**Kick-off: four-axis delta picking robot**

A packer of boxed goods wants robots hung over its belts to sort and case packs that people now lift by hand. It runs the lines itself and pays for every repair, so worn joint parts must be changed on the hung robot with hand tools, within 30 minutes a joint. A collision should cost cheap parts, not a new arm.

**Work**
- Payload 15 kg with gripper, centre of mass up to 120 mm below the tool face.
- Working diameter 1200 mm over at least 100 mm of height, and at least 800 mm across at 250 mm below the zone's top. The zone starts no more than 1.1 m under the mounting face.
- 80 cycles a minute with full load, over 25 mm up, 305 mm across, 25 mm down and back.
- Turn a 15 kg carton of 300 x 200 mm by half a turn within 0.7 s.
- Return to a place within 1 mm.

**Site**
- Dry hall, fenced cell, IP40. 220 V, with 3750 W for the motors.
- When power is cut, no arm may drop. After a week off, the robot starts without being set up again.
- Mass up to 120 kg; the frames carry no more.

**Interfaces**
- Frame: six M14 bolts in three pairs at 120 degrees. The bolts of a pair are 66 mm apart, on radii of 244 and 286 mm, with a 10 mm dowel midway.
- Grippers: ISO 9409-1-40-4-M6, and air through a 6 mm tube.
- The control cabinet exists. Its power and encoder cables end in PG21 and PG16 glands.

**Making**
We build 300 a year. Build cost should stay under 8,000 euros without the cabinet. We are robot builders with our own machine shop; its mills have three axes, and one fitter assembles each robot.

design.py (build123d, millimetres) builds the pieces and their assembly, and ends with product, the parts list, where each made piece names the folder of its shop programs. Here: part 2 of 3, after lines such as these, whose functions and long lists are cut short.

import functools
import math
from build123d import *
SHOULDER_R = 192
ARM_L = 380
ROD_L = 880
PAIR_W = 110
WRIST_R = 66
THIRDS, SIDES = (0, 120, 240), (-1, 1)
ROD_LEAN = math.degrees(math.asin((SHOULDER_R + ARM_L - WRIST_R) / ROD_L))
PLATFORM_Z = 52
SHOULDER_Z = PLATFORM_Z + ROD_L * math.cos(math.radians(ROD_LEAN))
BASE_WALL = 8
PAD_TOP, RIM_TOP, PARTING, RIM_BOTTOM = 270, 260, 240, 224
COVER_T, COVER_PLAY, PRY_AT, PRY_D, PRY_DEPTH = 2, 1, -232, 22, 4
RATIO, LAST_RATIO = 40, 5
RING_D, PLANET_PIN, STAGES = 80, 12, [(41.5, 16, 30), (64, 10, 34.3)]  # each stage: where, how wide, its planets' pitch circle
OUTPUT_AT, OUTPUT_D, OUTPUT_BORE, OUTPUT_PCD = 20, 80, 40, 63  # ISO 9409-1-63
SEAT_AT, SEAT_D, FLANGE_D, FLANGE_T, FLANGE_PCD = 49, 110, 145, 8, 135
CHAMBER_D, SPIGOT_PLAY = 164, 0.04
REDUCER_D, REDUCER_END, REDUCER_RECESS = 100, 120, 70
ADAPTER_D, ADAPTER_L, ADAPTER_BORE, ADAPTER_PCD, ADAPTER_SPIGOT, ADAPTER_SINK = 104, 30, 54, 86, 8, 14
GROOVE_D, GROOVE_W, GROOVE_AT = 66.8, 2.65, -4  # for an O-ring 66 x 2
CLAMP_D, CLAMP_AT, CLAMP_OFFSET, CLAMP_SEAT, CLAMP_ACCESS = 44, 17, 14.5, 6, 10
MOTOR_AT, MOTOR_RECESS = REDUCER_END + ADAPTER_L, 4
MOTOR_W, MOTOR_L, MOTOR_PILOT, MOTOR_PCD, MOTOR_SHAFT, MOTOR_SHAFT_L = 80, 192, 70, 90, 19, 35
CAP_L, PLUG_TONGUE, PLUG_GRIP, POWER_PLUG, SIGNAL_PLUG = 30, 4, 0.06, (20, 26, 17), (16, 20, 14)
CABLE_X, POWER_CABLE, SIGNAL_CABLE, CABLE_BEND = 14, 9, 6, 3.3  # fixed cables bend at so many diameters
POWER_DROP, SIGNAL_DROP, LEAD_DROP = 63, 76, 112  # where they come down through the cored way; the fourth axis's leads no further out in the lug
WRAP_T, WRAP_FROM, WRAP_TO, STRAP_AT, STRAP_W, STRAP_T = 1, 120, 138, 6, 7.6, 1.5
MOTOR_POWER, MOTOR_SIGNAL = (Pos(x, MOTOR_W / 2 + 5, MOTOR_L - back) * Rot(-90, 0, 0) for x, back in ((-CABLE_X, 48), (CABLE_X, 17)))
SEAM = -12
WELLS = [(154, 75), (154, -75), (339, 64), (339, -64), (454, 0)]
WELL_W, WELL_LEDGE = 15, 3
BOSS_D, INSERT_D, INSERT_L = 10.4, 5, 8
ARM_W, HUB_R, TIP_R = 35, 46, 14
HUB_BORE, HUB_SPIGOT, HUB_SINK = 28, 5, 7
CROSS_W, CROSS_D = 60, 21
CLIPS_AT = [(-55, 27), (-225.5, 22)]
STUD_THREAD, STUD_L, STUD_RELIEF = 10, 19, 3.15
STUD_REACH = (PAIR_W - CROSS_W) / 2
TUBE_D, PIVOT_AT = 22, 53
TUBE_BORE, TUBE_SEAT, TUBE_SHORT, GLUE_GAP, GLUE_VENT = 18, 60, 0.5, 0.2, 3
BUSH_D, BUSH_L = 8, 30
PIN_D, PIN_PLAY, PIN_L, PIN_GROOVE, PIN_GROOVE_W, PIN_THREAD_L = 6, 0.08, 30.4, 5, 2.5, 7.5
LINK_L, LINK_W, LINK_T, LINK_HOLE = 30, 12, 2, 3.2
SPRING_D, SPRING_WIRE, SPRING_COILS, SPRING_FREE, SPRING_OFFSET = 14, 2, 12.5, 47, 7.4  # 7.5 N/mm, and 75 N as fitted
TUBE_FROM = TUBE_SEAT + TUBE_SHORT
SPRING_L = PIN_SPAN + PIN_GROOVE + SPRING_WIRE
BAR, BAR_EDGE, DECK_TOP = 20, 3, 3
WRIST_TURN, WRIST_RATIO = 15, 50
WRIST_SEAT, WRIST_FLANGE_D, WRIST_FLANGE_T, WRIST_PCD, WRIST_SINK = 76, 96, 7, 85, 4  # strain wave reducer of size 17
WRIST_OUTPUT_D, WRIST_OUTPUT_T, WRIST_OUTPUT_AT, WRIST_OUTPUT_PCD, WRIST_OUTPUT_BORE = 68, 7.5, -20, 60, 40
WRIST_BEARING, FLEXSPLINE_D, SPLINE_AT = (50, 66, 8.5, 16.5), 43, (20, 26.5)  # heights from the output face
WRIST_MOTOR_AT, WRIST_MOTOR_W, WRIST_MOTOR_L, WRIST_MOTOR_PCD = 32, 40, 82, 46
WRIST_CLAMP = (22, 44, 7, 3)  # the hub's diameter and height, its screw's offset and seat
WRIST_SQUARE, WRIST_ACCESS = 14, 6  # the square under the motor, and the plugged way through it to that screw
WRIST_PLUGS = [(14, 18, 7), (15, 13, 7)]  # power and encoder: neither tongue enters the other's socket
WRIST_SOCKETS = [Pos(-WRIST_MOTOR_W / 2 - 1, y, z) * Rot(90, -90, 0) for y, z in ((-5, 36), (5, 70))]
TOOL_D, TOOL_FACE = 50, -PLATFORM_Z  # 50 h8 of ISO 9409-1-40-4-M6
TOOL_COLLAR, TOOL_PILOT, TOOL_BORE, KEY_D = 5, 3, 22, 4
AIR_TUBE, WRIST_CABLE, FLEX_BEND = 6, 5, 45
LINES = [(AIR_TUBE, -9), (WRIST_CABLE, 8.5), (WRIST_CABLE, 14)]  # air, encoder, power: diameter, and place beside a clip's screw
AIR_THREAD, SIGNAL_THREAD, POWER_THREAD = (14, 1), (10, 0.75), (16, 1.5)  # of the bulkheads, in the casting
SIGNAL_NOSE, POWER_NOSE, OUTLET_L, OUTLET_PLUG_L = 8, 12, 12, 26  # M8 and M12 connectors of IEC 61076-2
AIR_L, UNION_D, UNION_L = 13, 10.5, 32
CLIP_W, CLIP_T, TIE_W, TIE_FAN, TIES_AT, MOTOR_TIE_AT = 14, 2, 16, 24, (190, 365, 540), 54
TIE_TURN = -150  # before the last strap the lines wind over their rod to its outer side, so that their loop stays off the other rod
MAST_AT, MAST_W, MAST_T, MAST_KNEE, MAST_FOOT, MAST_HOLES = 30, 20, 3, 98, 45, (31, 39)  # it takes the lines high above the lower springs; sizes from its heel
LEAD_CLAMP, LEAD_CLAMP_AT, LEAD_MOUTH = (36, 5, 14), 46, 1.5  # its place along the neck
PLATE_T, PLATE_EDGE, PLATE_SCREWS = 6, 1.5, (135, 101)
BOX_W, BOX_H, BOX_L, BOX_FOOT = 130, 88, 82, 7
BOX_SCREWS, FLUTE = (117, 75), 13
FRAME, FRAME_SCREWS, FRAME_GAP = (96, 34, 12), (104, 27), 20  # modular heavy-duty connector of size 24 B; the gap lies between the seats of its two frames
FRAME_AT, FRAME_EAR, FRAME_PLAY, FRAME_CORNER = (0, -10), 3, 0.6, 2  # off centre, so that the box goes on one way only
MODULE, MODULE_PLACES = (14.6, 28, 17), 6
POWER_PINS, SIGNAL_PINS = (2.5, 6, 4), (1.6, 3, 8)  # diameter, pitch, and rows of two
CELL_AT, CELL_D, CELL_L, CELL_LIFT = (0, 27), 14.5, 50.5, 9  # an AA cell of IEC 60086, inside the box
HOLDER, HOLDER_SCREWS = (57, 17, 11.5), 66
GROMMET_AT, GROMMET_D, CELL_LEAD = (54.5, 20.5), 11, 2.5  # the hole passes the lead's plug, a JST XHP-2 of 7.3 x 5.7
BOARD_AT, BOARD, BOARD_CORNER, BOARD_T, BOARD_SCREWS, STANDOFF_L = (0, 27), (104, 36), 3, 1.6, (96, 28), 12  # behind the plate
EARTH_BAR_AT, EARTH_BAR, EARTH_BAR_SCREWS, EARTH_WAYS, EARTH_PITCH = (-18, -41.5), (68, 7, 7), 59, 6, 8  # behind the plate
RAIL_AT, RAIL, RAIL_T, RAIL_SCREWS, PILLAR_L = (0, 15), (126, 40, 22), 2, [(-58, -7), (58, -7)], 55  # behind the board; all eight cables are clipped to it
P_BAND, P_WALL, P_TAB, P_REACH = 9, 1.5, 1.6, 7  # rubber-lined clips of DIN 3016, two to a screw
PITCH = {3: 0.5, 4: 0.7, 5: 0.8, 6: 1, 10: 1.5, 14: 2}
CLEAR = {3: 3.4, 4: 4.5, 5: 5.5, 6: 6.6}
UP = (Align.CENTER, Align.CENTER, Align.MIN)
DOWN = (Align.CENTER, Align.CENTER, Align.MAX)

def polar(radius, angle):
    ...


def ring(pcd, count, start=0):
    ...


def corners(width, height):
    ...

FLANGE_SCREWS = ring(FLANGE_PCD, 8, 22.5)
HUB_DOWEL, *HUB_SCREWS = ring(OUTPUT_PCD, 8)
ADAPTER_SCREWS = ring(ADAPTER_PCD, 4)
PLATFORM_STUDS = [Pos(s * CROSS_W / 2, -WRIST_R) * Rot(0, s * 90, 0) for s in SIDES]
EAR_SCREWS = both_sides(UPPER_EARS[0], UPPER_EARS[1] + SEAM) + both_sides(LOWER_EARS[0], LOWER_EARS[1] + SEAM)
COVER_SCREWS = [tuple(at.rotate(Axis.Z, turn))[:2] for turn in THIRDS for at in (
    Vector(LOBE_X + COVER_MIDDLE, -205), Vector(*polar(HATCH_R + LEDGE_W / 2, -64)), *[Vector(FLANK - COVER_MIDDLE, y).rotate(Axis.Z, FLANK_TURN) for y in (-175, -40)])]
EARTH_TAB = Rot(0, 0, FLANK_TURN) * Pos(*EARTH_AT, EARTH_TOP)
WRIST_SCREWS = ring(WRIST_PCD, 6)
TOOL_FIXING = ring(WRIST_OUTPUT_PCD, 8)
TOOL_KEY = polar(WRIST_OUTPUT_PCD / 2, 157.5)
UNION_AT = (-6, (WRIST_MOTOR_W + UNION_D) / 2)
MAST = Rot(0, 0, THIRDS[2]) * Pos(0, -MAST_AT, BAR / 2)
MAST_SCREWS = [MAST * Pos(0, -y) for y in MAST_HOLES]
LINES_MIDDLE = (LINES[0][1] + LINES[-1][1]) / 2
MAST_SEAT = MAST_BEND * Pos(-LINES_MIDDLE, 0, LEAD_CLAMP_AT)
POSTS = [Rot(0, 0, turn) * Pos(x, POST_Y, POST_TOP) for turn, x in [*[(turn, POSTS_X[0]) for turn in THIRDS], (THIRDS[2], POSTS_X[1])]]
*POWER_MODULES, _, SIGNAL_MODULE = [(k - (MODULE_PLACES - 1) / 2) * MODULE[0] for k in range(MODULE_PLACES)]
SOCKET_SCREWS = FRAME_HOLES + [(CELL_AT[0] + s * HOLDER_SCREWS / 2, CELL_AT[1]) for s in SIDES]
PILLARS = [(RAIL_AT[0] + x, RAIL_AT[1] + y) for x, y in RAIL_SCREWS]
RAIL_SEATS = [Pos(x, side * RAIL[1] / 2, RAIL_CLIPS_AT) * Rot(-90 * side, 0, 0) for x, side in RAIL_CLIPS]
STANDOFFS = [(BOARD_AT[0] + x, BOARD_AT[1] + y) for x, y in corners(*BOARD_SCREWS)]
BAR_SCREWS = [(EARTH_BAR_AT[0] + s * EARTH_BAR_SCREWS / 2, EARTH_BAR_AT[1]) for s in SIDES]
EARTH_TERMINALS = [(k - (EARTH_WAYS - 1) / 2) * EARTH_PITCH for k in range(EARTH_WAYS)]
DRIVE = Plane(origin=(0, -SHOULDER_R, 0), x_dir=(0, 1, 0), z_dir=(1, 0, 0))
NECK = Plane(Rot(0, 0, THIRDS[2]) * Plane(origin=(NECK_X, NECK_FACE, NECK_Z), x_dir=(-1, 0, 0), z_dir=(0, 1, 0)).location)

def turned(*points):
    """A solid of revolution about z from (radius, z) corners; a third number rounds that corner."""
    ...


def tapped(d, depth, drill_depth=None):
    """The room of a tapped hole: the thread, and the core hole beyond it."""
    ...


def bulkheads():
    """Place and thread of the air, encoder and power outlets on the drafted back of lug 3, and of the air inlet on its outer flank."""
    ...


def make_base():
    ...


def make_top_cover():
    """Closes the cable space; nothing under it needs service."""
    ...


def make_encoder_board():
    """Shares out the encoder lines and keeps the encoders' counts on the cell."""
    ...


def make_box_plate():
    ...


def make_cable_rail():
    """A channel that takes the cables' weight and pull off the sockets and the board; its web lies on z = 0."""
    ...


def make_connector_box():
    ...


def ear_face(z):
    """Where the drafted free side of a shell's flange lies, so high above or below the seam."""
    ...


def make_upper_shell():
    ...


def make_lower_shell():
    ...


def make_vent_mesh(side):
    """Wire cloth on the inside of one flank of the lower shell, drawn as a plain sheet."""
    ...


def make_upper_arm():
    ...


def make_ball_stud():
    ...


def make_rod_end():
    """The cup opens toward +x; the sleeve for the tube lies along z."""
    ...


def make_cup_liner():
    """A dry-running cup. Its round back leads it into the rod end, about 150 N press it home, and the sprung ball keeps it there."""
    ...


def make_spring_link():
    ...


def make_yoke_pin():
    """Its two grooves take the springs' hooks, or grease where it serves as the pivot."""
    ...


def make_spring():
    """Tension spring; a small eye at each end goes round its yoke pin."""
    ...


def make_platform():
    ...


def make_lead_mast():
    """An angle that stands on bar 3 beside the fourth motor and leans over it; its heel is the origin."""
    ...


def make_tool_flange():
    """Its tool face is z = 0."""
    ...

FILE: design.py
def make_motor_adapter():
    """Between reducer and motor; z = 0 lies on the reducer."""
    r, bore, spigot, pilot = ADAPTER_D / 2, ADAPTER_BORE / 2, (REDUCER_RECESS - SPIGOT_PLAY) / 2, MOTOR_PILOT / 2
    near, far = GROOVE_AT - GROOVE_W / 2, GROOVE_AT + GROOVE_W / 2
    with BuildPart() as adapter:
        add(turned((bore, -ADAPTER_SPIGOT), (spigot - 0.5, -ADAPTER_SPIGOT), (spigot, 1 - ADAPTER_SPIGOT), (spigot, near), (GROOVE_D / 2, near), (GROOVE_D / 2, far), (spigot, far), (spigot, 0),
                   (r - 0.5, 0), (r, 0.5), (r, ADAPTER_L - 0.5), (r - 0.5, ADAPTER_L), (pilot + 0.5, ADAPTER_L), (pilot, ADAPTER_L - 0.5), (pilot, ADAPTER_L - MOTOR_RECESS), (bore, ADAPTER_L - MOTOR_RECESS)))
        with Locations((0, 0, ADAPTER_L)):
            with Locations(*ADAPTER_SCREWS):
                CounterBoreHole(CLEAR[5] / 2, 10 / 2, ADAPTER_SINK)
            with Locations(*ring(MOTOR_PCD, 4, 45)):
                add(tapped(6, 14), mode=Mode.SUBTRACT)
        with Locations(Pos(CLAMP_OFFSET, 0, CLAMP_AT) * Rot(90, 0, 0)):
            Cylinder(CLAMP_ACCESS / 2, r, align=UP, mode=Mode.SUBTRACT)
    return adapter.part


# ======== Bought units

def tube(inner, outer, z0, z1):
    return turned((inner / 2, z0), (outer / 2, z0), (outer / 2, z1), (inner / 2, z1))


def make_reducer_housing():
    """Ring gear and case of the two-stage planetary reducer; z = 0 is its output face."""
    seat, end, r, pilot = SEAT_AT - OUTPUT_AT, REDUCER_END - OUTPUT_AT, REDUCER_D / 2, SEAT_D / 2 - 0.01
    with BuildPart() as housing:
        add(turned((48, 6), (pilot - 1, 6), (pilot - 1, seat - 11), (pilot, seat - 10), (pilot, seat), (FLANGE_D / 2, seat), (FLANGE_D / 2, seat + FLANGE_T), (r, seat + FLANGE_T), (r, end),
                   (REDUCER_RECESS / 2 + 1, end), (REDUCER_RECESS / 2, end - 1), (REDUCER_RECESS / 2, end - 9), (23.5, end - 9), (23.5, 78), (20, 78), (20, 74.2), (RING_D / 2, 74.2), (RING_D / 2, 38.5),
                   (45, 38.5), (45, 28), (42, 28), (42, 25), (45, 25), (45, 14), (48, 14)))
        with Locations((0, 0, seat)), Locations(*FLANGE_SCREWS):
            Cylinder(CLEAR[5] / 2, FLANGE_T, align=UP, mode=Mode.SUBTRACT)
        with Locations((0, 0, end)), Locations(*ADAPTER_SCREWS):
            Cylinder(5 / 2, 12, align=DOWN, mode=Mode.SUBTRACT)
    return housing.part


def make_reducer_output():
    """The second planet carrier, which is the output flange."""
    with BuildPart() as output:
        add(turned((0, 6), (OUTPUT_BORE / 2, 6), (OUTPUT_BORE / 2, 0.5), (OUTPUT_BORE / 2 + 0.5, 0), (OUTPUT_D / 2, 0), (OUTPUT_D / 2, 15), (35, 15), (35, STAGES[0][0] - 0.5), (0, STAGES[0][0] - 0.5)))
        with Locations((0, 0, STAGES[0][0] - 0.5)), Locations(*ring(RING_D - STAGES[0][2], 3)):
            Cylinder(PLANET_PIN / 2, STAGES[0][1] + 0.5, align=UP)
        with Locations(*HUB_SCREWS):
            Cylinder(6 / 2, 14, align=UP, mode=Mode.SUBTRACT)
        with Locations(HUB_DOWEL):
            Cylinder(6.02 / 2, 8, align=UP, mode=Mode.SUBTRACT)
    return output.part


def make_reducer_carrier():
    """The first planet carrier with the second sun."""
    (z, width, planet), (next_z, next_width, next_planet) = STAGES
    sun, back = RING_D / 2 - planet - 0.1, next_z - 0.5
    with BuildPart() as carrier:
        add(turned((0, z), (sun, z), (sun, z + width + 0.5), (34, z + width + 0.5), (34, back), (0, back)))
        with Locations((0, 0, back)), Locations(*ring(RING_D - next_planet, 3)):
            Cylinder(PLANET_PIN / 2, next_width + 0.5, align=UP)
    return carrier.part


def make_output_seal():
    """A radial shaft seal 80 x 96 x 7, with its jacket and lip at their free sizes."""
    r = OUTPUT_D / 2
    return turned((r, 0), (48.2, 0), (48.2, 7), (46, 7), (46, 2), (r + 2, 2), (r + 2, 6.5), (r + 0.5, 6.5), (r - 0.8, 5), (r, 2))


def make_planet(stage):
    """A planet at its pitch circle, without teeth."""
    _, width, d = STAGES[stage]
    return tube(PLANET_PIN, d - 0.2, 0, width)


def clamp_slit(d, offset, seat, screw):
    """What turns a hub into a clamp: a slit toward +x, and a screw hole across it from -y."""
    with BuildPart() as cut:
        with Locations((d / 2, 0, 0)):
            Box(d, 1.2, 0.66 * d)
        with Locations(Pos(offset, 0, 0) * Rot(90, 0, 0)):
            Cylinder(screw / 2, d)
            Cylinder(CLEAR[screw] / 2, d, align=UP)
            with Locations((0, 0, seat)):
                Cylinder(0.75 * screw + 0.7, d, align=UP)
    return cut.part


def make_reducer_input():
    """The first sun with the slit hub that clamps the motor's shaft."""
    z, _, planet = STAGES[1]
    sun, at, bore = RING_D / 2 - planet - 0.1, REDUCER_END - OUTPUT_AT + CLAMP_AT, MOTOR_SHAFT / 2
    floor = MOTOR_AT - OUTPUT_AT - MOTOR_SHAFT_L - 1
    with BuildPart() as hub:
        add(turned((0, z), (sun, z), (sun, 74.5), (17, 74.5), (17, 78), (15, 78), (15, at - 8), (CLAMP_D / 2, at - 8), (CLAMP_D / 2, at + 7), (bore + 0.5, at + 7), (bore, at + 6.5), (bore, floor), (0, floor)))
        add(Pos(0, 0, at) * clamp_slit(CLAMP_D, CLAMP_OFFSET, CLAMP_SEAT, 5), mode=Mode.SUBTRACT)
    return hub.part


def motor_body(width, pcd, flange_t, length, hole, flute):
    """A square servo frame with a flute behind each corner of its flange."""
    with BuildPart() as body:
        with BuildSketch() as square:
            Rectangle(width, width)
            chamfer(square.vertices(), width / 16)
        extrude(amount=length)
        with BuildSketch(Plane.XY.offset(flange_t)):
            with PolarLocations(pcd / 2 + flute, 4, 45):
                SlotCenterToCenter(2 * flute, 2 * flute)
        extrude(amount=length, mode=Mode.SUBTRACT)
        with Locations(*ring(pcd, 4, 45)):
            Cylinder(hole / 2, flange_t, align=UP, mode=Mode.SUBTRACT)
    return body.part


def keyed(width, length):
    """The section of a plug's tongue: a rectangle with one corner off."""
    with BuildSketch() as section:
        Rectangle(width - 6, length - 6)
        chamfer(section.vertices().sort_by_distance((width, length, 0))[0], width / 8)
    return section.sketch


def socket_mouth(size):
    with BuildPart() as mouth:
        extrude(keyed(*size[:2]), PLUG_TONGUE, dir=(0, 0, -1))
    return mouth.part


def make_plug(size):
    """A keyed angle plug; its cable leaves toward +y."""
    with BuildPart() as plug:
        Box(*size, align=UP)
        chamfer(plug.edges().group_by(Axis.Z)[-1], size[0] / 10)
        extrude(keyed(size[0] + PLUG_GRIP, size[1] + PLUG_GRIP), PLUG_TONGUE - 0.5, dir=(0, 0, -1))
    return plug.part


def make_motor_housing():
    """z = 0 is the flange's face."""
    with BuildPart() as housing:
        add(motor_body(MOTOR_W, MOTOR_PCD, 10, MOTOR_L - CAP_L, CLEAR[6], 6))
        Cylinder(MOTOR_PILOT / 2 - 0.01, 3, align=DOWN)
        with Locations(MOTOR_POWER):
            Box(*POWER_PLUG[:2], 6, align=DOWN)
            add(socket_mouth(POWER_PLUG), mode=Mode.SUBTRACT)
        add(turned((0, -3), (11, -3), (11, 1), (23.5, 1), (23.5, 16), (36, 16), (36, 120), (17.5, 120), (17.5, 132), (36, 132), (36, MOTOR_L), (0, MOTOR_L)), mode=Mode.SUBTRACT)
    return housing.part


def make_motor_stator():
    return turned((21, 26), (23, 26), (23, 18, 3), (33, 18, 3), (33, 26), (36, 26), (36, 110), (33, 110), (33, 118, 3), (23, 118, 3), (23, 110), (21, 110))


def make_motor_rotor():
    """Shaft with magnets, brake disc and code disc."""
    r = MOTOR_SHAFT / 2
    return turned((0, -MOTOR_SHAFT_L), (r - 0.5, -MOTOR_SHAFT_L), (r, 0.5 - MOTOR_SHAFT_L), (r, 0), (10, 0), (10, 15), (12, 15), (12, 26), (20.5, 26), (20.5, 110), (10, 110), (10, 121), (7.5, 121),
                  (7.5, 136), (28, 136), (28, 139), (7.5, 139), (7.5, 158), (4.5, 158), (4.5, 172), (16, 172), (16, 173), (0, 173))


def make_motor_brake():
    return turned((12, 132), (35, 132), (35, 160), (9, 160), (9, 139.2), (29, 139.2), (29, 135.8), (12, 135.8))


def make_motor_encoder():
    return turned((5, 160), (24, 160), (24, 182), (0, 182), (0, 175), (19, 175), (19, 169), (5, 169))


def make_encoder_cap():
    with BuildPart() as cap:
        with Locations(MOTOR_SIGNAL):
            Box(*SIGNAL_PLUG[:2], 16, align=DOWN)
            add(socket_mouth(SIGNAL_PLUG), mode=Mode.SUBTRACT)
        add(turned((0, MOTOR_L - CAP_L), (38, MOTOR_L - CAP_L), (38, MOTOR_L, 5), (0, MOTOR_L)))
        add(turned((0, MOTOR_L - CAP_L), (35, MOTOR_L - CAP_L), (35, MOTOR_L - 3, 2), (0, MOTOR_L - 3)), mode=Mode.SUBTRACT)
    return cap.part


def make_wrist_housing():
    """Case and circular spline of the fourth axis's strain wave reducer; z = 0 is its output face."""
    seat, end, nose, flange = DECK_TOP - WRIST_OUTPUT_AT, WRIST_MOTOR_AT - WRIST_OUTPUT_AT, WRIST_SEAT / 2 - 0.01, WRIST_FLANGE_D / 2
    (_, race, low, high), top, spline = WRIST_BEARING, seat + WRIST_FLANGE_T, FLEXSPLINE_D / 2 + 0.1
    with BuildPart() as housing:
        add(turned((race / 2, low), (nose - 0.5, low), (nose, low + 0.5), (nose, seat), (flange, seat), (flange, top - 0.5), (flange - 0.5, top), (20, top), (20, end), (0, end), (0, low)))
        with BuildSketch(Plane.XY.offset(end)) as square:
            Rectangle(WRIST_MOTOR_W, WRIST_MOTOR_W)
            chamfer(square.vertices(), 2.5)
        extrude(amount=-WRIST_SQUARE)
        add(turned((0, low), (race / 2, low), (race / 2, high), (race / 2 - 3, high), (race / 2 - 3, SPLINE_AT[0]), (spline, SPLINE_AT[0]), (spline, SPLINE_AT[1] + 0.5),
                   (15, SPLINE_AT[1] + 0.5), (15, end), (0, end)), mode=Mode.SUBTRACT)
        with Locations(Pos(WRIST_CLAMP[2], 0, WRIST_CLAMP[1]) * Rot(90, 0, 0)):
            Cylinder(WRIST_ACCESS / 2, WRIST_MOTOR_W, align=UP, mode=Mode.SUBTRACT)
        with Locations((0, 0, top)), Locations(*WRIST_SCREWS):
            CounterBoreHole(CLEAR[4] / 2, 8 / 2, WRIST_SINK)
        with Locations((0, 0, end)), Locations(*ring(WRIST_MOTOR_PCD, 4, 45)):
            Cylinder(4 / 2, 9, align=DOWN, mode=Mode.SUBTRACT)
    return housing.part


def make_wrist_output():
    """Output flange, whose hub turns in the crossed roller bearing."""
    r, recess, (hub, _, low, high) = WRIST_OUTPUT_D / 2, WRIST_OUTPUT_BORE / 2, WRIST_BEARING
    with BuildPart() as output:
        add(turned((0, TOOL_PILOT + 1), (recess, TOOL_PILOT + 1), (recess, 0.5), (recess + 0.5, 0), (r, 0), (r, WRIST_OUTPUT_T), (hub / 2 + 2, WRIST_OUTPUT_T), (hub / 2 + 2, low), (hub / 2, low),
                   (hub / 2, high), (FLEXSPLINE_D / 2 + 1, high), (FLEXSPLINE_D / 2 + 1, low), (0, low)))
        for spots, d in ((TOOL_FIXING, 4), ([TOOL_KEY], KEY_D + 0.02)):
            with Locations(*spots):
                Hole(d / 2)
    return output.part


def make_wrist_flexspline():
    """The thin cup, drawn round and without teeth."""
    r, floor = FLEXSPLINE_D / 2, WRIST_BEARING[2]
    return turned((0, floor), (12, floor), (12, floor + 1), (r, floor + 1), (r, SPLINE_AT[1]), (r - 0.6, SPLINE_AT[1]), (r - 0.6, floor + 1.6), (12, floor + 1.6), (12, floor + 4), (0, floor + 4))


def make_wrist_input():
    """Wave generator with the slit hub that clamps the motor's shaft."""
    (d, at, offset, seat), r, (low, high) = WRIST_CLAMP, FLEXSPLINE_D / 2 - 0.7, SPLINE_AT
    with BuildPart() as hub:
        add(turned((0, low), (r, low), (r, high), (7, high), (7, at - 4), (d / 2, at - 4), (d / 2, at + 4), (4.3, at + 4), (4, at + 3.7), (4, at - 13), (0, at - 13)))
        add(Pos(0, 0, at) * clamp_slit(d, offset, seat, 3), mode=Mode.SUBTRACT)
    return hub.part


def make_wrist_motor():
    """Frame of the fourth motor with its encoder cap and two sockets; z = 0 is the flange's face."""
    with BuildPart() as motor:
        add(motor_body(WRIST_MOTOR_W, WRIST_MOTOR_PCD, 5, WRIST_MOTOR_L - 3, CLEAR[4], 4))
        add(turned((0, WRIST_MOTOR_L - 3), (18.5, WRIST_MOTOR_L - 3), (18.5, WRIST_MOTOR_L, 1.5), (0, WRIST_MOTOR_L)))
        Cylinder(30 / 2 - 0.01, 2.5, align=DOWN)
        for at, size in zip(WRIST_SOCKETS, WRIST_PLUGS):
            with Locations(at):
                Box(*size[:2], 3, align=DOWN)
                add(socket_mouth(size), mode=Mode.SUBTRACT)
        add(turned((0, -2.5), (4.5, -2.5), (4.5, 0), (11, 0), (11, 7), (17, 7), (17, 58), (11, 58), (11, 65), (17, 65), (17, WRIST_MOTOR_L - 2), (0, WRIST_MOTOR_L - 2)), mode=Mode.SUBTRACT)
    return motor.part


def make_wrist_rotor():
    return turned((0, -20), (3.7, -20), (4, -19.7), (4, 7), (5, 7), (5, 12), (8.7, 12), (8.7, 53), (5, 53), (5, 58), (4, 58), (4, 71), (10, 71), (10, 72), (0, 72))


def make_wrist_encoder():
    return turned((4.5, 65), (16, 65), (16, 77), (0, 77), (0, 73), (12, 73), (12, 69), (4.5, 69))


def make_module_frame():
    """The hinged frame with its earth contacts and one blank module; its ears bear on z = 0, and the wires leave toward -z."""
    width, height, back = FRAME
    with BuildPart() as frame:
        with BuildSketch():
            RectangleRounded(width, height, FRAME_CORNER)
        extrude(amount=-back)
        with BuildSketch():
            RectangleRounded(FRAME_SCREWS[0] + 7, height, FRAME_CORNER)
        extrude(amount=FRAME_EAR)
        with Locations(*[(x, 0) for x in (*POWER_MODULES, SIGNAL_MODULE)]):
            Box(*MODULE[:2], 2 * back, mode=Mode.SUBTRACT)
        with Locations(*corners(*FRAME_SCREWS)):
            Hole(CLEAR[3] / 2)
    return frame.part


def make_module(pins, male):
    """Pins in a shroud, or sockets in a nose that enters it; z = 0 is the seat of its frame."""
    (width, height, back), (d, pitch, rows), front = MODULE, pins, FRAME_GAP - FRAME_EAR - 0.5
    with BuildPart() as module:
        with Locations((0, 0, -back)):
            Box(width, height, back + FRAME_EAR, align=UP)
        with Locations((0, 0, FRAME_EAR)):
            if male:
                Box(width, height, front - FRAME_EAR, align=UP)
                Box(width - 2, height - 2, front, align=UP, mode=Mode.SUBTRACT)
            else:
                Box(width - 2.4, height - 2.4, front - FRAME_EAR, align=UP)
                chamfer(module.edges().group_by(Axis.Z)[-1], 0.6)
            with GridLocations(pitch, pitch, 2, rows):
                Cylinder(d / 2, 9 if male else front, align=UP, mode=Mode.ADD if male else Mode.SUBTRACT)
    return module.part


def make_cell():
    r = CELL_D / 2
    return turned((0, -CELL_L / 2), (r, -CELL_L / 2, 0.5), (r, CELL_L / 2 - 1.2, 0.5), (2.2, CELL_L / 2 - 1.2), (2.2, CELL_L / 2), (0, CELL_L / 2))


def make_cell_holder():
    """Its sides spring round the cell, and have a notch for the fingers; the spring contacts in its ends are not drawn."""
    length, width, height = HOLDER
    with BuildPart() as holder:
        Box(*HOLDER, align=UP)
        with BuildSketch():
            RectangleRounded(HOLDER_SCREWS + 8, 8, 3)
            with Locations(*[(s * HOLDER_SCREWS / 2, 0) for s in SIDES]):
                Circle(CLEAR[3] / 2, mode=Mode.SUBTRACT)
        extrude(amount=FRAME_EAR)
        with Locations(Pos(0, 0, CELL_LIFT) * Rot(0, 90, 0)):
            Cylinder(CELL_D / 2, CELL_L, mode=Mode.SUBTRACT)
        with Locations((0, 0, height)):
            Box(length / 3, width, height, mode=Mode.SUBTRACT)
    return holder.part


def make_standoff(d, flats, length):
    """Hexagonal, with a stud that points to -z."""
    with BuildPart() as standoff:
        with BuildSketch():
            RegularPolygon(flats / 2, 6, major_radius=False)
        extrude(amount=length)
        Cylinder(d / 2, PLATE_T - 1, align=DOWN)
        with Locations((0, 0, length)):
            Hole(d / 2, d + 5)
    return standoff.part


def make_earth_bar():
    """One clamp screw for each protective core; the cores enter from +y."""
    with BuildPart() as bar:
        Box(*EARTH_BAR, align=UP)
        with Locations(*[(s * EARTH_BAR_SCREWS / 2, 0) for s in SIDES]):
            Hole(CLEAR[4] / 2)
        with Locations(*[(x, 0, EARTH_BAR[2]) for x in EARTH_TERMINALS]):
            Cylinder(5.5 / 2, 3, align=UP)
            with Locations((0, 0, 3)):
                Box(0.8, 6, 2, mode=Mode.SUBTRACT)
            with Locations(Pos(0, 0, -EARTH_BAR[2] / 2) * Rot(90, 0, 0)):
                Cylinder(3.5 / 2, EARTH_BAR[1], mode=Mode.SUBTRACT)
    return bar.part


def bulkhead_body(thread):
    """A threaded shank through the wall, under a hexagon that bears on z = 0."""
    with BuildPart() as body:
        Cylinder(thread[0] / 2, BASE_WALL + 2, align=DOWN)
        with BuildSketch():
            RegularPolygon((thread[0] + 3) / 2, 6, major_radius=False)
        extrude(amount=4)
    return body.part


def make_outlet(thread, nose):
    """A bulkhead socket; the plug's ring screws into its barrel."""
    with BuildPart() as outlet:
        add(bulkhead_body(thread))
        add(tube(nose, nose + 3, 4, OUTLET_L))
    return outlet.part


def make_outlet_plug(nose):
    """A moulded plug with a threaded ring and a bend relief; z = 0 lies on the socket's barrel."""
    r = nose / 2
    return turned((0, -7), (r - 0.5, -7), (r, -6.5), (r, 0), (r + 1.7, 0), (r + 1.7, 8), (r + 1, 8), (r + 1, 16), (WRIST_CABLE / 2 + 1, OUTLET_PLUG_L), (0, OUTLET_PLUG_L))


def make_air_bulkhead():
    """A push-in fitting at each end."""
    with BuildPart() as bulkhead:
        add(bulkhead_body(AIR_THREAD))
        Cylinder(UNION_D / 2, 2 * AIR_L)
        Hole(AIR_TUBE / 2)
    return bulkhead.part


def make_blanking_plug():
    """Shuts the way to the clamp screw; z = 0 is its inner end, and it is pulled out by its stem."""
    r = CLAMP_ACCESS / 2
    return turned((0, 0), (r - 0.5, 0), (r + 0.6, 3), (r + 0.6, 10), (2, 10), (2, 20), (0, 20))


def make_wrist_blanking_plug():
    """Shuts the way to the wrist's clamp screw; its head lies on z = 0."""
    r = WRIST_ACCESS / 2
    return turned((0, -5), (r - 0.3, -5), (r + 0.3, -3.5), (r + 0.3, 0), (r + 1.5, 0), (r + 1.5, 2, 1), (0, 2))


def make_grommet():
    """Slit, so that it goes round the cell's lead once the plug has passed the plate."""
    r, bore = GROMMET_D / 2, CELL_LEAD / 2
    with BuildPart() as grommet:
        add(turned((bore, -2), (r, -2), (r + 1, 0), (r + 0.15, 0), (r + 0.15, PLATE_T), (r + 1.5, PLATE_T), (r + 1.5, PLATE_T + 1.5), (bore, PLATE_T + 1.5)))
        Box(GROMMET_D, 0.1, 3 * PLATE_T, align=(Align.MIN, Align.CENTER, Align.CENTER), mode=Mode.SUBTRACT)
    return grommet.part


def in_clip(d):
    """Where a cable's middle lies in its clip, beside the screw and above the seat."""
    return d / 2 + P_REACH, d / 2 + P_WALL


def make_p_clip(d):
    """Its screw closes the lined band on the cable, which runs along y."""
    x, z = in_clip(d)
    with BuildPart() as clip:
        with BuildSketch(Plane.XZ):
            with Locations((-P_BAND / 2, 0)):
                Rectangle(x + P_BAND / 2, P_TAB, align=(Align.MIN, Align.MIN))
            with Locations((x, z)):
                Circle(z)
                Circle(d / 2, mode=Mode.SUBTRACT)
        extrude(amount=P_BAND / 2, both=True)
        Hole(CLEAR[4] / 2)
    return clip.part


def on_adapter(d):
    """How high above the shoulder axis a wrapped cable lies on the motor adapter."""
    return math.sqrt((ADAPTER_D / 2 + WRAP_T + d / 2) ** 2 - CABLE_X ** 2)


def make_cable_wrap(d, drop):
    """Spiral wrap on a cable, from above the cored way and round the bend into the pod; drawn closed."""
    with BuildPart() as wrap:
        with BuildLine(Plane.ZY):
            FilletPolyline((drop, WRAP_FROM), (drop, on_adapter(d)), (WRAP_TO, on_adapter(d)), radius=CABLE_BEND * d)
        with BuildSketch(Plane.ZX.offset(WRAP_FROM)), Locations((drop, 0)):
            Circle(d / 2 + WRAP_T)
            Circle(d / 2, mode=Mode.SUBTRACT)
        sweep()
    return wrap.part


def make_pod_strap():
    """Round the motor adapter and both wrapped cables, so that the motor's plugs feel no pull."""
    with BuildSketch() as bundle:
        Circle(ADAPTER_D / 2)
        for x, d in ((-CABLE_X, POWER_CABLE), (CABLE_X, SIGNAL_CABLE)):
            with Locations((x, on_adapter(d))):
                Circle(d / 2 + WRAP_T)
        make_hull()
    with BuildPart() as strap:
        with BuildSketch():
            offset(bundle.sketch, STRAP_T)
            add(bundle.sketch, mode=Mode.SUBTRACT)
        extrude(amount=STRAP_W / 2, both=True)
    return strap.part

def make_lead_clamp():
    """One of two like halves, which meet at y = 0 and grip the three lines; its mouths are rounded."""
    r, high = LEAD_MOUTH, LEAD_CLAMP[2] / 2
    with BuildPart() as half:
        with Locations((LINES_MIDDLE, 0)):
            Box(*LEAD_CLAMP, align=(Align.CENTER, Align.MIN, Align.CENTER))
        for d, x in LINES:
            with Locations((x, 0)):
                add(turned((0, -high), (d / 2 + r, -high), (d / 2, 2 * r - high, 2 * r), (d / 2, high - 2 * r, 2 * r), (d / 2 + r, high), (0, high)), mode=Mode.SUBTRACT)
        with Locations(Rot(90, 0, 0)):
            Hole(CLEAR[4] / 2)
    return half.part


def make_cable_clip():
    """An open saddle that is screwed down over the three lines, which run along x; its mouths are flared."""
    with BuildPart() as clip:
        with BuildSketch(Plane.YZ):
            for strap, mode in ((CLIP_T, Mode.ADD), (0, Mode.SUBTRACT)):
                for d, y in LINES:
                    with Locations((y, 0)):
                        SlotCenterToCenter(d, d + 2 * strap, rotation=90, mode=mode)
                if strap:
                    Rectangle(2 * LINES[1][1], 2 * CLIP_T)
            split(bisect_by=Plane.XZ, keep=Keep.BOTTOM)
        extrude(amount=CLIP_W / 2, both=True)
        for d, y in LINES:
            with Locations(*[Pos(s * (CLIP_W / 2 - 2), y, d / 2) * Rot(0, s * 90, 0) for s in SIDES]):
                Cone(d / 2, d / 2 + 1, 2, align=UP, mode=Mode.SUBTRACT)
        Hole(CLEAR[4] / 2)
    return clip.part


def on_tube(k, turn=0):
    """Where line k lies on its rod: on the side toward the other rod, or so many degrees further round."""
    return polar((TUBE_D + LINES[k][0]) / 2, (1 - k) * TIE_FAN + turn)


def make_cable_tie():
    """A wide hook-and-loop strap round a rod and the three lines."""
    with BuildPart() as tie:
        with BuildSketch():
            for strap, mode in ((1, Mode.ADD), (0, Mode.SUBTRACT)):
                Circle(TUBE_D / 2 + strap, mode=mode)
                for k, (d, _) in enumerate(LINES):
                    with Locations(on_tube(k)):
                        Circle(d / 2 + 0.4 + strap, mode=mode)
            Polygon((0, 0), *[on_tube(k) for k in (2, 1, 0)], align=None, mode=Mode.SUBTRACT)
        extrude(amount=TIE_W / 2, both=True)
    return tie.part


def make_motor_tie():
    """Round the fourth motor, its power lead and the air union."""
    with BuildPart() as tie:
        with BuildSketch():
            for strap, mode in ((0.8, Mode.ADD), (0, Mode.SUBTRACT)):
                RectangleRounded(WRIST_MOTOR_W + 2 * strap, WRIST_MOTOR_W + 2 * strap, 4 + strap, mode=mode)
                with Locations((-WRIST_MOTOR_W / 2, WRIST_SOCKETS[0].position.Y)):
                    SlotOverall(2 * (WRIST_CABLE + 2 + strap), WRIST_CABLE + 2 * strap, mode=mode)
                with Locations(UNION_AT):
                    Circle(UNION_D / 2 + strap, mode=mode)
                    Rectangle(UNION_D + 2 * strap, UNION_D, align=(Align.CENTER, Align.MAX), mode=mode)
        extrude(amount=1.8, both=True)
    return tie.part


def make_earth_lug():
    with BuildPart() as lug:
        with BuildSketch():
            Circle(5)
            with Locations((0, 7)):
                Rectangle(4.5, 14)
            Circle(5.3 / 2, mode=Mode.SUBTRACT)
        extrude(amount=0.8)
        with Locations(Pos(0, 11, 2.25) * Rot(90, 0, 0)):
            Cylinder(2.25, 7)
    return lug.part


# ======== Standard parts

def make_cap_screw(d, length):
    """ISO 4762."""
    head, key = {3: (5.5, 2.5), 4: (7, 3), 5: (8.5, 4), 6: (10, 5)}[d]
    with BuildPart() as screw:
        add(turned((0, -length), (0.4 * d, -length), (d / 2, 0.1 * d - length), (d / 2, 0), (head / 2, 0), (head / 2, 0.9 * d), (head / 2 - 0.1 * d, d), (0, d)))
        with BuildSketch(Plane.XY.offset(d)):
            RegularPolygon(key / 2, 6, major_radius=False)
        extrude(amount=-0.55 * d, mode=Mode.SUBTRACT)
    return screw.part


def make_sunk_screw(length):
    """ISO 10642 M4."""
    with BuildPart() as screw:
        add(turned((0, -length), (1.6, -length), (2, 0.4 - length), (2, -2.48), (4.48, 0), (0, 0)))
        with BuildSketch():
            RegularPolygon(2.5 / 2, 6, major_radius=False)
        extrude(amount=-1.7, mode=Mode.SUBTRACT)
    return screw.part


def make_button_screw(length):
    """ISO 7380 M4."""
    with BuildPart() as screw:
        add(turned((0, -length), (1.6, -length), (2, 0.4 - length), (2, 0), (3.8, 0), (3.8, 0.33), (3.45, 0.88), (1.55, 2.2), (0, 2.2)))
        with BuildSketch(Plane.XY.offset(2.2)):
            RegularPolygon(2.5 / 2, 6, major_radius=False)
        extrude(amount=-1.4, mode=Mode.SUBTRACT)
    return screw.part


def make_lock_nut():
    """ISO 10511 M4."""
    with BuildPart() as nut:
        with BuildSketch():
            RegularPolygon(7 / 2, 6, major_radius=False)
        extrude(amount=3.2)
        add(turned((0, 3.2), (3.3, 3.2), (3.3, 4.5), (2.8, 5), (0, 5)))
        Hole(4 / 2)
    return nut.part


def make_dowel(d, length):
    """ISO 2338."""
    return turned((0, 0), (0.4 * d, 0), (d / 2, 0.1 * d), (d / 2, length - 0.1 * d), (0.4 * d, length), (0, length))


def make_o_ring():
    with BuildPart() as seal:
        Torus(34, 1)
    return seal.part


# ======== Places

BASE = Pos(0, 0, SHOULDER_Z)
PLATFORM = Pos(0, 0, PLATFORM_Z)
WRIST = PLATFORM * Rot(0, 0, WRIST_TURN)
BOX = BASE * NECK.location
DRIVES = [BASE * Rot(0, 0, turn) * DRIVE.location for turn in THIRDS]
PODS = [Rot(0, 0, turn) * Pos(0, -SHOULDER_R, SHOULDER_Z + SEAM) for turn in THIRDS]
ELBOWS = [Rot(0, 0, turn) * Pos(s * PAIR_W / 2, -SHOULDER_R - ARM_L, SHOULDER_Z) for turn in THIRDS for s in SIDES]
WRISTS = [Rot(0, 0, turn) * Pos(s * PAIR_W / 2, -WRIST_R, PLATFORM_Z) for turn in THIRDS for s in SIDES]
STUDS = [ball * Rot(0, SIDES[k % 2] * 90, 0) for k, ball in enumerate(ELBOWS + WRISTS)]
ENDS = [ball * Rot(ROD_LEAN + 180 * (k < 6), 0, 0) * Rot(0, 0, 180 * (k % 2)) for k, ball in enumerate(ELBOWS + WRISTS)]
PIVOTS = [end * Pos(0, 0, PIVOT_AT) * Rot(90, 0, 0) for end in ENDS]
REDUCERS = [at * Pos(0, 0, OUTPUT_AT) for at in DRIVES]
ADAPTERS = [at * Pos(0, 0, REDUCER_END) for at in DRIVES]
MOTORS = [at * Pos(0, 0, MOTOR_AT) for at in DRIVES]
WRIST_REDUCER = WRIST * Pos(0, 0, WRIST_OUTPUT_AT)
WRIST_MOTOR = WRIST * Pos(0, 0, WRIST_MOTOR_AT)
TOOL = WRIST * Pos(0, 0, TOOL_FACE)
COVER = BASE * Pos(0, 0, RIM_TOP - COVER_T)
FLIP = Rot(180, 0, 0)
BACK = Rot(0, 180, 0)
BOARD_PLACE = BOX * Pos(*BOARD_AT, -STANDOFF_L) * BACK
BAR_PLACE = BOX * Pos(*EARTH_BAR_AT) * BACK
HOLDER_PLACE = BOX * Pos(*CELL_AT, PLATE_T)
SOCKET_PLACE = BOX * Pos(*FRAME_AT, PLATE_T)
HOOD_PLACE = SOCKET_PLACE * Pos(0, 0, FRAME_GAP) * FLIP
RAIL_PLACE = BOX * Pos(*RAIL_AT, -PILLAR_L) * BACK
# Eight pairs of clips, four on the rail and four on the posts; the second of a pair lies on the first one's tab
CLIP_SEATS = [RAIL_PLACE * at for at in RAIL_SEATS] + [BASE * at for at in POSTS]
P_CLIPS = [at * stacked for at in CLIP_SEATS for stacked in (Pos(), Pos(0, 0, P_TAB) * Rot(0, 0, 180))]
POWER_CLIPS, SIGNAL_CLIPS, LEAD_CLIPS = [(1, 9), (0, 11), (3, 13)], [(5, 8), (4, 10), (7, 12)], [(2, 15), (6, 14)]  # each cable's clip on the rail and on its post
MAST_PLACE = PLATFORM * MAST
CLAMP_PLACE = MAST_PLACE * MAST_SEAT * Pos(0, LEAD_CLAMP[1])
EARTH = BASE * EARTH_TAB * Rot(0, 0, 30)
AIR_OUTLET, SIGNAL_OUTLET, POWER_OUTLET, AIR_INLET = (BASE * at for at, _ in bulkheads())
CLIPS = [DRIVES[2] * Pos(x, y, -ARM_W / 2) * FLIP for x, y in CLIPS_AT]
TIES = [ENDS[4] * Pos(0, 0, t) * Rot(0, 0, turn) for t, turn in zip(TIES_AT, (0, 0, TIE_TURN))]
UNION = WRIST_MOTOR * Pos(*UNION_AT, MOTOR_TIE_AT)
SPRINGS = [at * Pos((PAIR_W - SPRING_L) / 2, 0, s * SPRING_OFFSET) * Rot(0, 90, 90) for at in PIVOTS[::2] for s in SIDES]


def spot(place, x=0, y=0, z=0):
    return [round(v, 3) for v in (place * Pos(x, y, z)).position]


def way(place, x=0, y=0, z=1):
    return [round(v, 6) for v in ((place * Pos(x, y, z)).position - place.position).normalized()]


def copies(name, k=0, each=1):
    """The names of the copies in set k, where a set has each of them."""
    return [f"{name}-{k * each + n + 1}" for n in range(each)]


def run(bend, *stations):
    """A cable's way through (body, point) corners, each rounded with the bend radius."""
    points = [Vector(p) for _, p in stations]
    ways = [(b - a).normalized() for a, b in zip(points, points[1:])]
    through = [[stations[0][0], list(points[0]), list(ways[0])]]
    for (body, _), corner, before, after in zip(stations[1:], points[1:], ways, ways[1:]):
        turn = math.radians(before.get_angle(after))
        cut = bend * math.tan(turn / 2)
        through += [[body, list(corner - before * cut), list(before)]] + [[body, list(corner + after * cut), list(after)]] * (cut > 0.2)
    return through + [[stations[-1][0], list(points[-1]), list(ways[-1])]]


def on(body, place, *points):
    return [(body, spot(place, *p)) for p in points]


def shoulder_angles(x, y, drop):
    """The three shoulder angles that put the platform at x, y, so much lower than it is drawn."""
    angles = {}
    for k, turn in enumerate(THIRDS):
        at = Vector(x, y).rotate(Axis.Z, -turn)
        out, down = WRIST_R - SHOULDER_R - at.Y, SHOULDER_Z - PLATFORM_Z + drop
        reach = math.hypot(out, down)
        fold = math.acos((ARM_L ** 2 + reach ** 2 + at.X ** 2 - ROD_L ** 2) / (2 * ARM_L * reach))
        angles[f"shoulder {k + 1}"] = round(math.degrees(math.atan2(down, out) - fold), 1)
    return angles


if __name__ == "__main__":
    arm, upper, lower, adapter = make_upper_arm(), make_upper_shell(), make_lower_shell(), make_motor_adapter()
    stud, end, liner, link, pin, spring = make_ball_stud(), make_rod_end(), make_cup_liner(), make_spring_link(), make_yoke_pin(), make_spring()
    screw, blank, clip, tie = functools.cache(make_cap_screw), make_blanking_plug(), make_cable_clip(), make_cable_tie()
    ring_of, planet, plug, dowel = functools.cache(tube), functools.cache(make_planet), functools.cache(make_plug), functools.cache(make_dowel)
    reducer = make_reducer_housing(), make_reducer_output(), make_reducer_carrier(), make_reducer_input()
    motor = make_motor_housing(), make_motor_stator(), make_motor_rotor(), make_motor_brake(), make_motor_encoder(), make_encoder_cap()
    sunk, button, nut, bulkhead, o_ring, seal = make_sunk_screw(16), make_button_screw(8), make_lock_nut(), make_air_bulkhead(), make_o_ring(), make_output_seal()
    standoff, module, p_clip, wrap = functools.cache(make_standoff), functools.cache(make_module), functools.cache(make_p_clip), functools.cache(make_cable_wrap)
    frame, strap, clamp = make_module_frame(), make_pod_strap(), make_lead_clamp()
    left_mesh, right_mesh = make_vent_mesh(1), make_vent_mesh(-1)
    assembly = Compound(children=[
        BASE * make_base(),  # Base-1
        COVER * make_top_cover(),  # Top cover-1
        *[COVER * Pos(x, y, COVER_T) * button for x, y in COVER_SCREWS],  # Cover screw
        EARTH * make_earth_lug(),  # Earth lug-1
        EARTH * Pos(0, 0, 0.8) * ring_of(5.3, 10, 0, 0.6),  # Earth washer-1
        EARTH * Pos(0, 0, 1.4) * screw(5, 8),  # Earth screw-1
        BOX * make_box_plate(),  # Box plate-1
        *[BOX * Pos(x, y, PLATE_T) * sunk for x, y in corners(*PLATE_SCREWS)],  # Plate screw
        SOCKET_PLACE * frame,  # Socket frame-1
        *[SOCKET_PLACE * Pos(x, 0) * module(POWER_PINS, True) for x in POWER_MODULES],  # Power socket
        SOCKET_PLACE * Pos(SIGNAL_MODULE, 0) * module(SIGNAL_PINS, True),  # Encoder socket-1
        HOLDER_PLACE * make_cell_holder(),  # Cell holder-1
        HOLDER_PLACE * Pos(0, 0, CELL_LIFT) * Rot(0, 90, 0) * make_cell(),  # Encoder cell-1
        *[BOX * Pos(x, y, PLATE_T + FRAME_EAR) * screw(3, 8) for x, y in SOCKET_SCREWS],  # Socket screw
        BOX * Pos(*GROMMET_AT) * make_grommet(),  # Grommet-1
        *[BOX * Pos(x, y) * BACK * standoff(3, 5.5, STANDOFF_L) for x, y in STANDOFFS],  # Standoff
        BOARD_PLACE * make_encoder_board(),  # Encoder board-1
        *[BOARD_PLACE * Pos(x, y, BOARD_T) * screw(3, 8) for x, y in corners(*BOARD_SCREWS)],  # Board screw
        BAR_PLACE * make_earth_bar(),  # Earth bar-1
        *[BOX * Pos(x, y, -EARTH_BAR[2]) * BACK * screw(4, 12) for x, y in BAR_SCREWS],  # Earth bar screw
        *[BOX * Pos(x, y) * BACK * standoff(5, 8, PILLAR_L) for x, y in PILLARS],  # Rail pillar
        RAIL_PLACE * make_cable_rail(),  # Cable rail-1
        *[RAIL_PLACE * Pos(x, y, RAIL_T) * screw(5, 10) for x, y in RAIL_SCREWS],  # Rail screw
        *[P_CLIPS[k] * p_clip(POWER_CABLE) for pair in POWER_CLIPS for k in pair],  # Power clip
        *[P_CLIPS[k] * p_clip(SIGNAL_CABLE) for pair in SIGNAL_CLIPS for k in pair],  # Encoder clip
        *[P_CLIPS[k] * p_clip(WRIST_CABLE) for pair in LEAD_CLIPS for k in pair],  # Lead clip
        *[at * Pos(0, 0, 2 * P_TAB) * screw(4, 12) for at in CLIP_SEATS[:4]],  # Rail clip screw
        *[at * Pos(0, 0, -RAIL_T) * FLIP * nut for at in CLIP_SEATS[:4]],  # Rail nut
        *[at * Pos(0, 0, 2 * P_TAB) * screw(4, 10) for at in CLIP_SEATS[4:]],  # Post screw
        BOX * Pos(0, 0, PLATE_T) * make_connector_box(),  # Connector box-1
        HOOD_PLACE * frame,  # Hood frame-1
        *[HOOD_PLACE * Pos(x, 0) * module(POWER_PINS, False) for x in POWER_MODULES],  # Hood power module
        HOOD_PLACE * Pos(SIGNAL_MODULE, 0) * module(SIGNAL_PINS, False),  # Hood encoder module-1
        *[HOOD_PLACE * Pos(x, y, FRAME_EAR) * screw(3, 8) for x, y in corners(*FRAME_SCREWS)],  # Hood screw
        *[BOX * Pos(x, y, PLATE_T + BOX_FOOT) * screw(4, 12) for x, y in corners(*BOX_SCREWS)],  # Box screw
        *[at * reducer[0] for at in REDUCERS],  # Reducer housing
        *[at * reducer[1] for at in REDUCERS],  # Reducer output
        *[at * reducer[2] for at in REDUCERS],  # Reducer carrier
        *[at * reducer[3] for at in REDUCERS],  # Reducer input
        *[at * Pos(x, y, STAGES[0][0]) * planet(0) for at in REDUCERS for x, y in ring(RING_D - STAGES[0][2], 3)],  # Output planet
        *[at * Pos(x, y, STAGES[1][0]) * planet(1) for at in REDUCERS for x, y in ring(RING_D - STAGES[1][2], 3)],  # Input planet
        *[at * Pos(0, 0, z) * ring_of(70, 90, 0, 10) for at in REDUCERS for z in (15, 28)],  # Output bearing
        *[at * Pos(0, 0, 78) * ring_of(30, 47, 0, 9) for at in REDUCERS],  # Input bearing
        *[at * Pos(0, 0, 7) * seal for at in REDUCERS],  # Output seal
        *[at * Pos(CLAMP_OFFSET, -CLAMP_SEAT, CLAMP_AT) * Rot(90, 0, 0) * screw(5, 16) for at in ADAPTERS],  # Clamp screw
        *[at * Pos(x, y, SEAT_AT + FLANGE_T) * screw(5, 20) for at in DRIVES for x, y in FLANGE_SCREWS],  # Reducer screw
        *[at * adapter for at in ADAPTERS],  # Motor adapter
        *[at * Pos(0, 0, GROOVE_AT) * o_ring for at in ADAPTERS],  # O-ring
        *[at * Pos(x, y, ADAPTER_L - ADAPTER_SINK) * screw(5, 25) for at in ADAPTERS for x, y in ADAPTER_SCREWS],  # Adapter screw
        *[at * Pos(CLAMP_OFFSET, 15 - ADAPTER_D / 2, CLAMP_AT) * Rot(90, 0, 0) * blank for at in ADAPTERS],  # Blanking plug
        *[at * motor[0] for at in MOTORS],  # Motor housing
        *[at * motor[1] for at in MOTORS],  # Motor stator
        *[at * motor[2] for at in MOTORS],  # Motor rotor
        *[at * motor[3] for at in MOTORS],  # Motor brake
        *[at * motor[4] for at in MOTORS],  # Motor encoder
        *[at * motor[5] for at in MOTORS],  # Encoder cap
        *[at * Pos(0, 0, 1) * ring_of(20, 47, 0, 14) for at in MOTORS],  # Motor front bearing
        *[at * Pos(0, 0, 121) * ring_of(15, 35, 0, 11) for at in MOTORS],  # Motor rear bearing
        *[at * Pos(x, y, 10) * screw(6, 20) for at in MOTORS for x, y in ring(MOTOR_PCD, 4, 45)],  # Motor screw
        *[at * MOTOR_POWER * plug(POWER_PLUG) for at in MOTORS],  # Power plug
        *[at * MOTOR_SIGNAL * plug(SIGNAL_PLUG) for at in MOTORS],  # Encoder plug
        *[at * Pos(-CABLE_X, 0) * wrap(POWER_CABLE, POWER_DROP) for at in DRIVES],  # Power wrap
        *[at * Pos(CABLE_X, 0) * wrap(SIGNAL_CABLE, SIGNAL_DROP) for at in DRIVES],  # Encoder wrap
        *[at * Pos(0, 0, STRAP_AT) * strap for at in ADAPTERS],  # Pod strap
        *[at * upper for at in PODS],  # Upper shell
        *[at * lower for at in PODS],  # Lower shell
        *[at * left_mesh for at in PODS],  # Left mesh
        *[at * right_mesh for at in PODS],  # Right mesh
        *[at * Pos(x, y) * FLIP * ring_of(4, INSERT_D, -INSERT_L, 0) for at in PODS for x, y in WELLS],  # Insert
        *[at * Pos(x, y, -WELL_LEDGE) * FLIP * screw(4, 10) for at in PODS for x, y in WELLS],  # Seam screw
        *[at * Pos(x, y, ear_face(y - SEAM) + 0.02) * screw(4, 10) for at in DRIVES for x, y in EAR_SCREWS],  # Pod screw
        *[at * arm for at in DRIVES],  # Upper arm
        *[at * Pos(*HUB_DOWEL, OUTPUT_AT - 9.4) * dowel(6, 16) for at in DRIVES],  # Hub dowel
        *[at * Pos(x, y, HUB_SINK - ARM_W / 2) * FLIP * screw(6, 40) for at in DRIVES for x, y in HUB_SCREWS],  # Hub screw
        *[at * stud for at in STUDS],  # Ball stud
        *[at * end for at in ENDS],  # Rod end
        *[at * Rot(0, 90, 0) * liner for at in ENDS],  # Cup liner
        *[at * ring_of(TUBE_BORE, TUBE_D, TUBE_FROM, ROD_L - TUBE_FROM) for at in ENDS[:6]],  # Rod tube
        *[at * ring_of(PIN_D, BUSH_D + 0.04, -BUSH_L / 2, BUSH_L / 2) for at in PIVOTS],  # Pivot bush
        *[at * Pos(x, 0, 0) * pin for at in PIVOTS for x in (0, LINK_L)],  # Yoke pin
        *[at * side * Pos(0, 0, PIN_L / 2) * link for at in PIVOTS for side in (Pos(), FLIP)],  # Spring link
        *[at * side * Pos(x, 0, PIN_L / 2 + LINK_T) * screw(3, 8) for at in PIVOTS for side in (Pos(), FLIP) for x in (0, LINK_L)],  # Yoke screw
        *[at * spring for at in SPRINGS],  # Spring
        PLATFORM * make_platform(),  # Platform-1
        WRIST_REDUCER * make_wrist_housing(),  # Wrist housing-1
        WRIST_REDUCER * make_wrist_output(),  # Wrist output-1
        WRIST_REDUCER * make_wrist_flexspline(),  # Wrist flexspline-1
        WRIST_REDUCER * make_wrist_input(),  # Wrist input-1
        WRIST_REDUCER * Pos(WRIST_CLAMP[2], -WRIST_CLAMP[3], WRIST_CLAMP[1]) * Rot(90, 0, 0) * screw(3, 10),  # Wrist clamp screw-1
        WRIST_REDUCER * Pos(WRIST_CLAMP[2], -WRIST_MOTOR_W / 2, WRIST_CLAMP[1]) * Rot(90, 0, 0) * make_wrist_blanking_plug(),  # Wrist blanking plug-1
        WRIST_REDUCER * ring_of(*WRIST_BEARING),  # Wrist bearing-1
        *[WRIST * Pos(x, y, DECK_TOP + WRIST_FLANGE_T - WRIST_SINK) * screw(4, 12) for x, y in WRIST_SCREWS],  # Wrist screw
        WRIST_MOTOR * make_wrist_motor(),  # Wrist motor-1
        WRIST_MOTOR * turned((9, 9), (17, 9), (17, 56), (9, 56)),  # Wrist stator-1
        WRIST_MOTOR * make_wrist_rotor(),  # Wrist rotor-1
        WRIST_MOTOR * make_wrist_encoder(),  # Wrist encoder-1
        *[WRIST_MOTOR * Pos(0, 0, z) * ring_of(8, 22, 0, 7) for z in (0, 58)],  # Wrist motor bearing
        *[WRIST_MOTOR * Pos(x, y, 5) * screw(4, 12) for x, y in ring(WRIST_MOTOR_PCD, 4, 45)],  # Wrist motor screw
        WRIST_MOTOR * WRIST_SOCKETS[0] * plug(WRIST_PLUGS[0]),  # Wrist power plug-1
        WRIST_MOTOR * WRIST_SOCKETS[1] * plug(WRIST_PLUGS[1]),  # Wrist encoder plug-1
        TOOL * make_tool_flange(),  # Tool flange-1
        WRIST_REDUCER * Pos(*TOOL_KEY, -TOOL_COLLAR) * dowel(KEY_D, 10),  # Flange dowel-1
        *[WRIST_REDUCER * Pos(x, y, -TOOL_COLLAR) * FLIP * screw(4, 12) for x, y in TOOL_FIXING],  # Flange screw
        POWER_OUTLET * make_outlet(POWER_THREAD, POWER_NOSE),  # Lug power socket-1
        SIGNAL_OUTLET * make_outlet(SIGNAL_THREAD, SIGNAL_NOSE),  # Lug encoder socket-1
        POWER_OUTLET * Pos(0, 0, OUTLET_L) * make_outlet_plug(POWER_NOSE),  # Lug power plug-1
        SIGNAL_OUTLET * Pos(0, 0, OUTLET_L) * make_outlet_plug(SIGNAL_NOSE),  # Lug encoder plug-1
        *[at * bulkhead for at in (AIR_INLET, AIR_OUTLET)],  # Air bulkhead
        UNION * ring_of(AIR_TUBE, UNION_D, -UNION_L / 2, UNION_L / 2),  # Air union-1
        *[at * clip for at in CLIPS],  # Cable clip
        *[at * Pos(0, 0, CLIP_T) * screw(4, 10) for at in CLIPS],  # Clip screw
        *[at * tie for at in TIES],  # Cable tie
        WRIST_MOTOR * Pos(0, 0, MOTOR_TIE_AT) * make_motor_tie(),  # Motor tie-1
        MAST_PLACE * make_lead_mast(),  # Lead mast-1
        *[PLATFORM * at * Pos(0, 0, MAST_T) * screw(4, 10) for at in MAST_SCREWS],  # Mast screw
        *[CLAMP_PLACE * side * clamp for side in (FLIP, Pos())],  # Lead clamp
        CLAMP_PLACE * Pos(0, -LEAD_CLAMP[1] - MAST_T) * Rot(90, 0, 0) * screw(4, 20),  # Lead clamp screw-1
        CLAMP_PLACE * Pos(0, LEAD_CLAMP[1]) * Rot(-90, 0, 0) * nut,  # Mast nut-1
    ])

    RED, BLACK, ANODISED, BRIGHT, DARK = "#dc1f1f paint", "black paint", "black anodised", "stainless steel", "blackened steel"
    REDUCER = f"planetary reducer, size 110 with output flange, two stages, {RATIO}:1, 2 arcmin at most"
    MOTOR = "AC servo motor 220 V 1.2 kW, frame 80, 4 N m, 3000 rpm, with 24 V brake, thermal switch and 17-bit absolute encoder"
    WRIST_GEAR = f"strain wave reducer, size 17, {WRIST_RATIO}:1, 16 N m rated and 34 peak, with a crossed roller bearing for 64 N m of tilt in running and 200 at rest"
    WRIST_SERVO = "AC servo motor 220 V 150 W, frame 40, 0.48 N m, 3000 rpm rated and 6000 at most, with thermal switch and 17-bit absolute encoder"

    MODULES = "modular heavy-duty connector insert, size 24 B, {}: hinged frame with earth contacts, four modules of 8 poles, 400 V 16 A, and one of 16 poles, 160 V 10 A"

    def made(name, material, finish, **more):
        return {name: {"folder": name.lower().replace(" ", "_"), "material": material, "finish": finish, **more}}

    def unit(bought, **parts):
        """The parts of one bought unit, each with grams, finish and, if it has any, threads."""
        return {name.replace("_", " "): {"bought": bought, "grams": p[0], "finish": p[1], **({"threads": p[2]} if p[2:] else {})} for name, p in parts.items()}

    def threads(d, spots, z0, z1, male=False, pitch=None):
        return [{"male": male, "d": d, "pitch": pitch or PITCH[d], "from": [x, y, z0], "to": [x, y, z1]} for x, y in spots]

    def shank(thread):
        return threads(thread[0], [(0, 0)], 0, -BASE_WALL - 2, True, thread[1])

    def coupling(nose, male):
        return threads(nose, [(0, 0)], *((0, -7) if male else (OUTLET_L, 4)), male, 1)

    def clamp_thread(d, x, z):
        return [{"male": False, "d": d, "pitch": PITCH[d], "from": [x, 0.6, z], "to": [x, 2.7 * d, z]}]

    def standoff_threads(d, length):
        return threads(d, [(0, 0)], 0, 1 - PLATE_T, True) + threads(d, [(0, 0)], length, length - d - 5)

    def stud_threads(places):
        return [{"male": False, "d": STUD_THREAD, "pitch": PITCH[STUD_THREAD], "from": spot(at), "to": spot(at, z=-STUD_L - 2)} for at in places]

    REDUCER_L, WRIST_L = REDUCER_END - OUTPUT_AT, WRIST_MOTOR_AT - WRIST_OUTPUT_AT
    pieces = {
        **made("Base", "cast iron", RED),
        **made("Top cover", "aluminium 5052-H32", RED),
        **made("Encoder board", "FR4", "green"),
        **made("Box plate", "mild steel S235", BLACK),
        **made("Connector box", "aluminium 6061-T6", BLACK),
        **made("Cable rail", "galvanised steel DX51D", "zinc steel"),
        **made("Motor adapter", "aluminium 6061-T6", "aluminium"),
        **made("Upper shell", "ABS", "#dc1f1f plastic"),
        **made("Lower shell", "ABS", "black plastic"),
        **made("Upper arm", "aluminium A356", BLACK, threads=stud_threads([side * Pos(-ARM_L, 0, CROSS_W / 2) for side in (Pos(), FLIP)])),  # aged to T6
        **made("Ball stud", "stainless steel 420", BRIGHT, threads=threads(STUD_THREAD, [(0, 0)], -STUD_REACH - STUD_RELIEF, -STUD_REACH - STUD_L, True)),  # from tempered bar
        **made("Rod end", "aluminium 6061-T6", ANODISED),
        **made("Cup liner", "acetal (POM)", "black plastic"),
        **made("Yoke pin", "stainless steel 303", BRIGHT),
        **made("Spring link", "steel DC01", DARK),
        **made("Spring", "spring steel", DARK),
        **made("Platform", "aluminium 7075-T6", ANODISED, threads=stud_threads([Rot(0, 0, turn) * at for turn in THIRDS for at in PLATFORM_STUDS])),
        **made("Lead mast", "mild steel S235", BLACK),
        **made("Tool flange", "steel C45", DARK),
        **unit(REDUCER, Reducer_housing=(3600, DARK, threads(5, ADAPTER_SCREWS, REDUCER_L, REDUCER_L - 12)), Reducer_output=(1300, "steel", threads(6, HUB_SCREWS, 0, 14)),
               Reducer_carrier=(210, "steel"), Reducer_input=(270, "steel", clamp_thread(5, CLAMP_OFFSET, REDUCER_L + CLAMP_AT)), Output_planet=(75, "steel"), Input_planet=(55, "steel"),
               Output_bearing=(140, "chrome"), Input_bearing=(45, "chrome"), Output_seal=(25, "black rubber")),
        **unit(MOTOR, Motor_housing=(930, BLACK), Motor_stator=(1800, "copper"), Motor_rotor=(1100, "steel"), Motor_brake=(560, "zinc steel"), Motor_encoder=(70, "green plastic"),
               Encoder_cap=(50, "black plastic"), Motor_front_bearing=(105, "chrome"), Motor_rear_bearing=(45, "chrome")),
        **unit(WRIST_GEAR, Wrist_housing=(370, DARK, threads(4, ring(WRIST_MOTOR_PCD, 4, 45), WRIST_L, WRIST_L - 9)), Wrist_output=(210, "steel", threads(4, TOOL_FIXING, 0, WRIST_OUTPUT_T)),
               Wrist_flexspline=(30, "steel"), Wrist_input=(95, "steel", clamp_thread(3, WRIST_CLAMP[2], WRIST_CLAMP[1])), Wrist_bearing=(80, "chrome")),
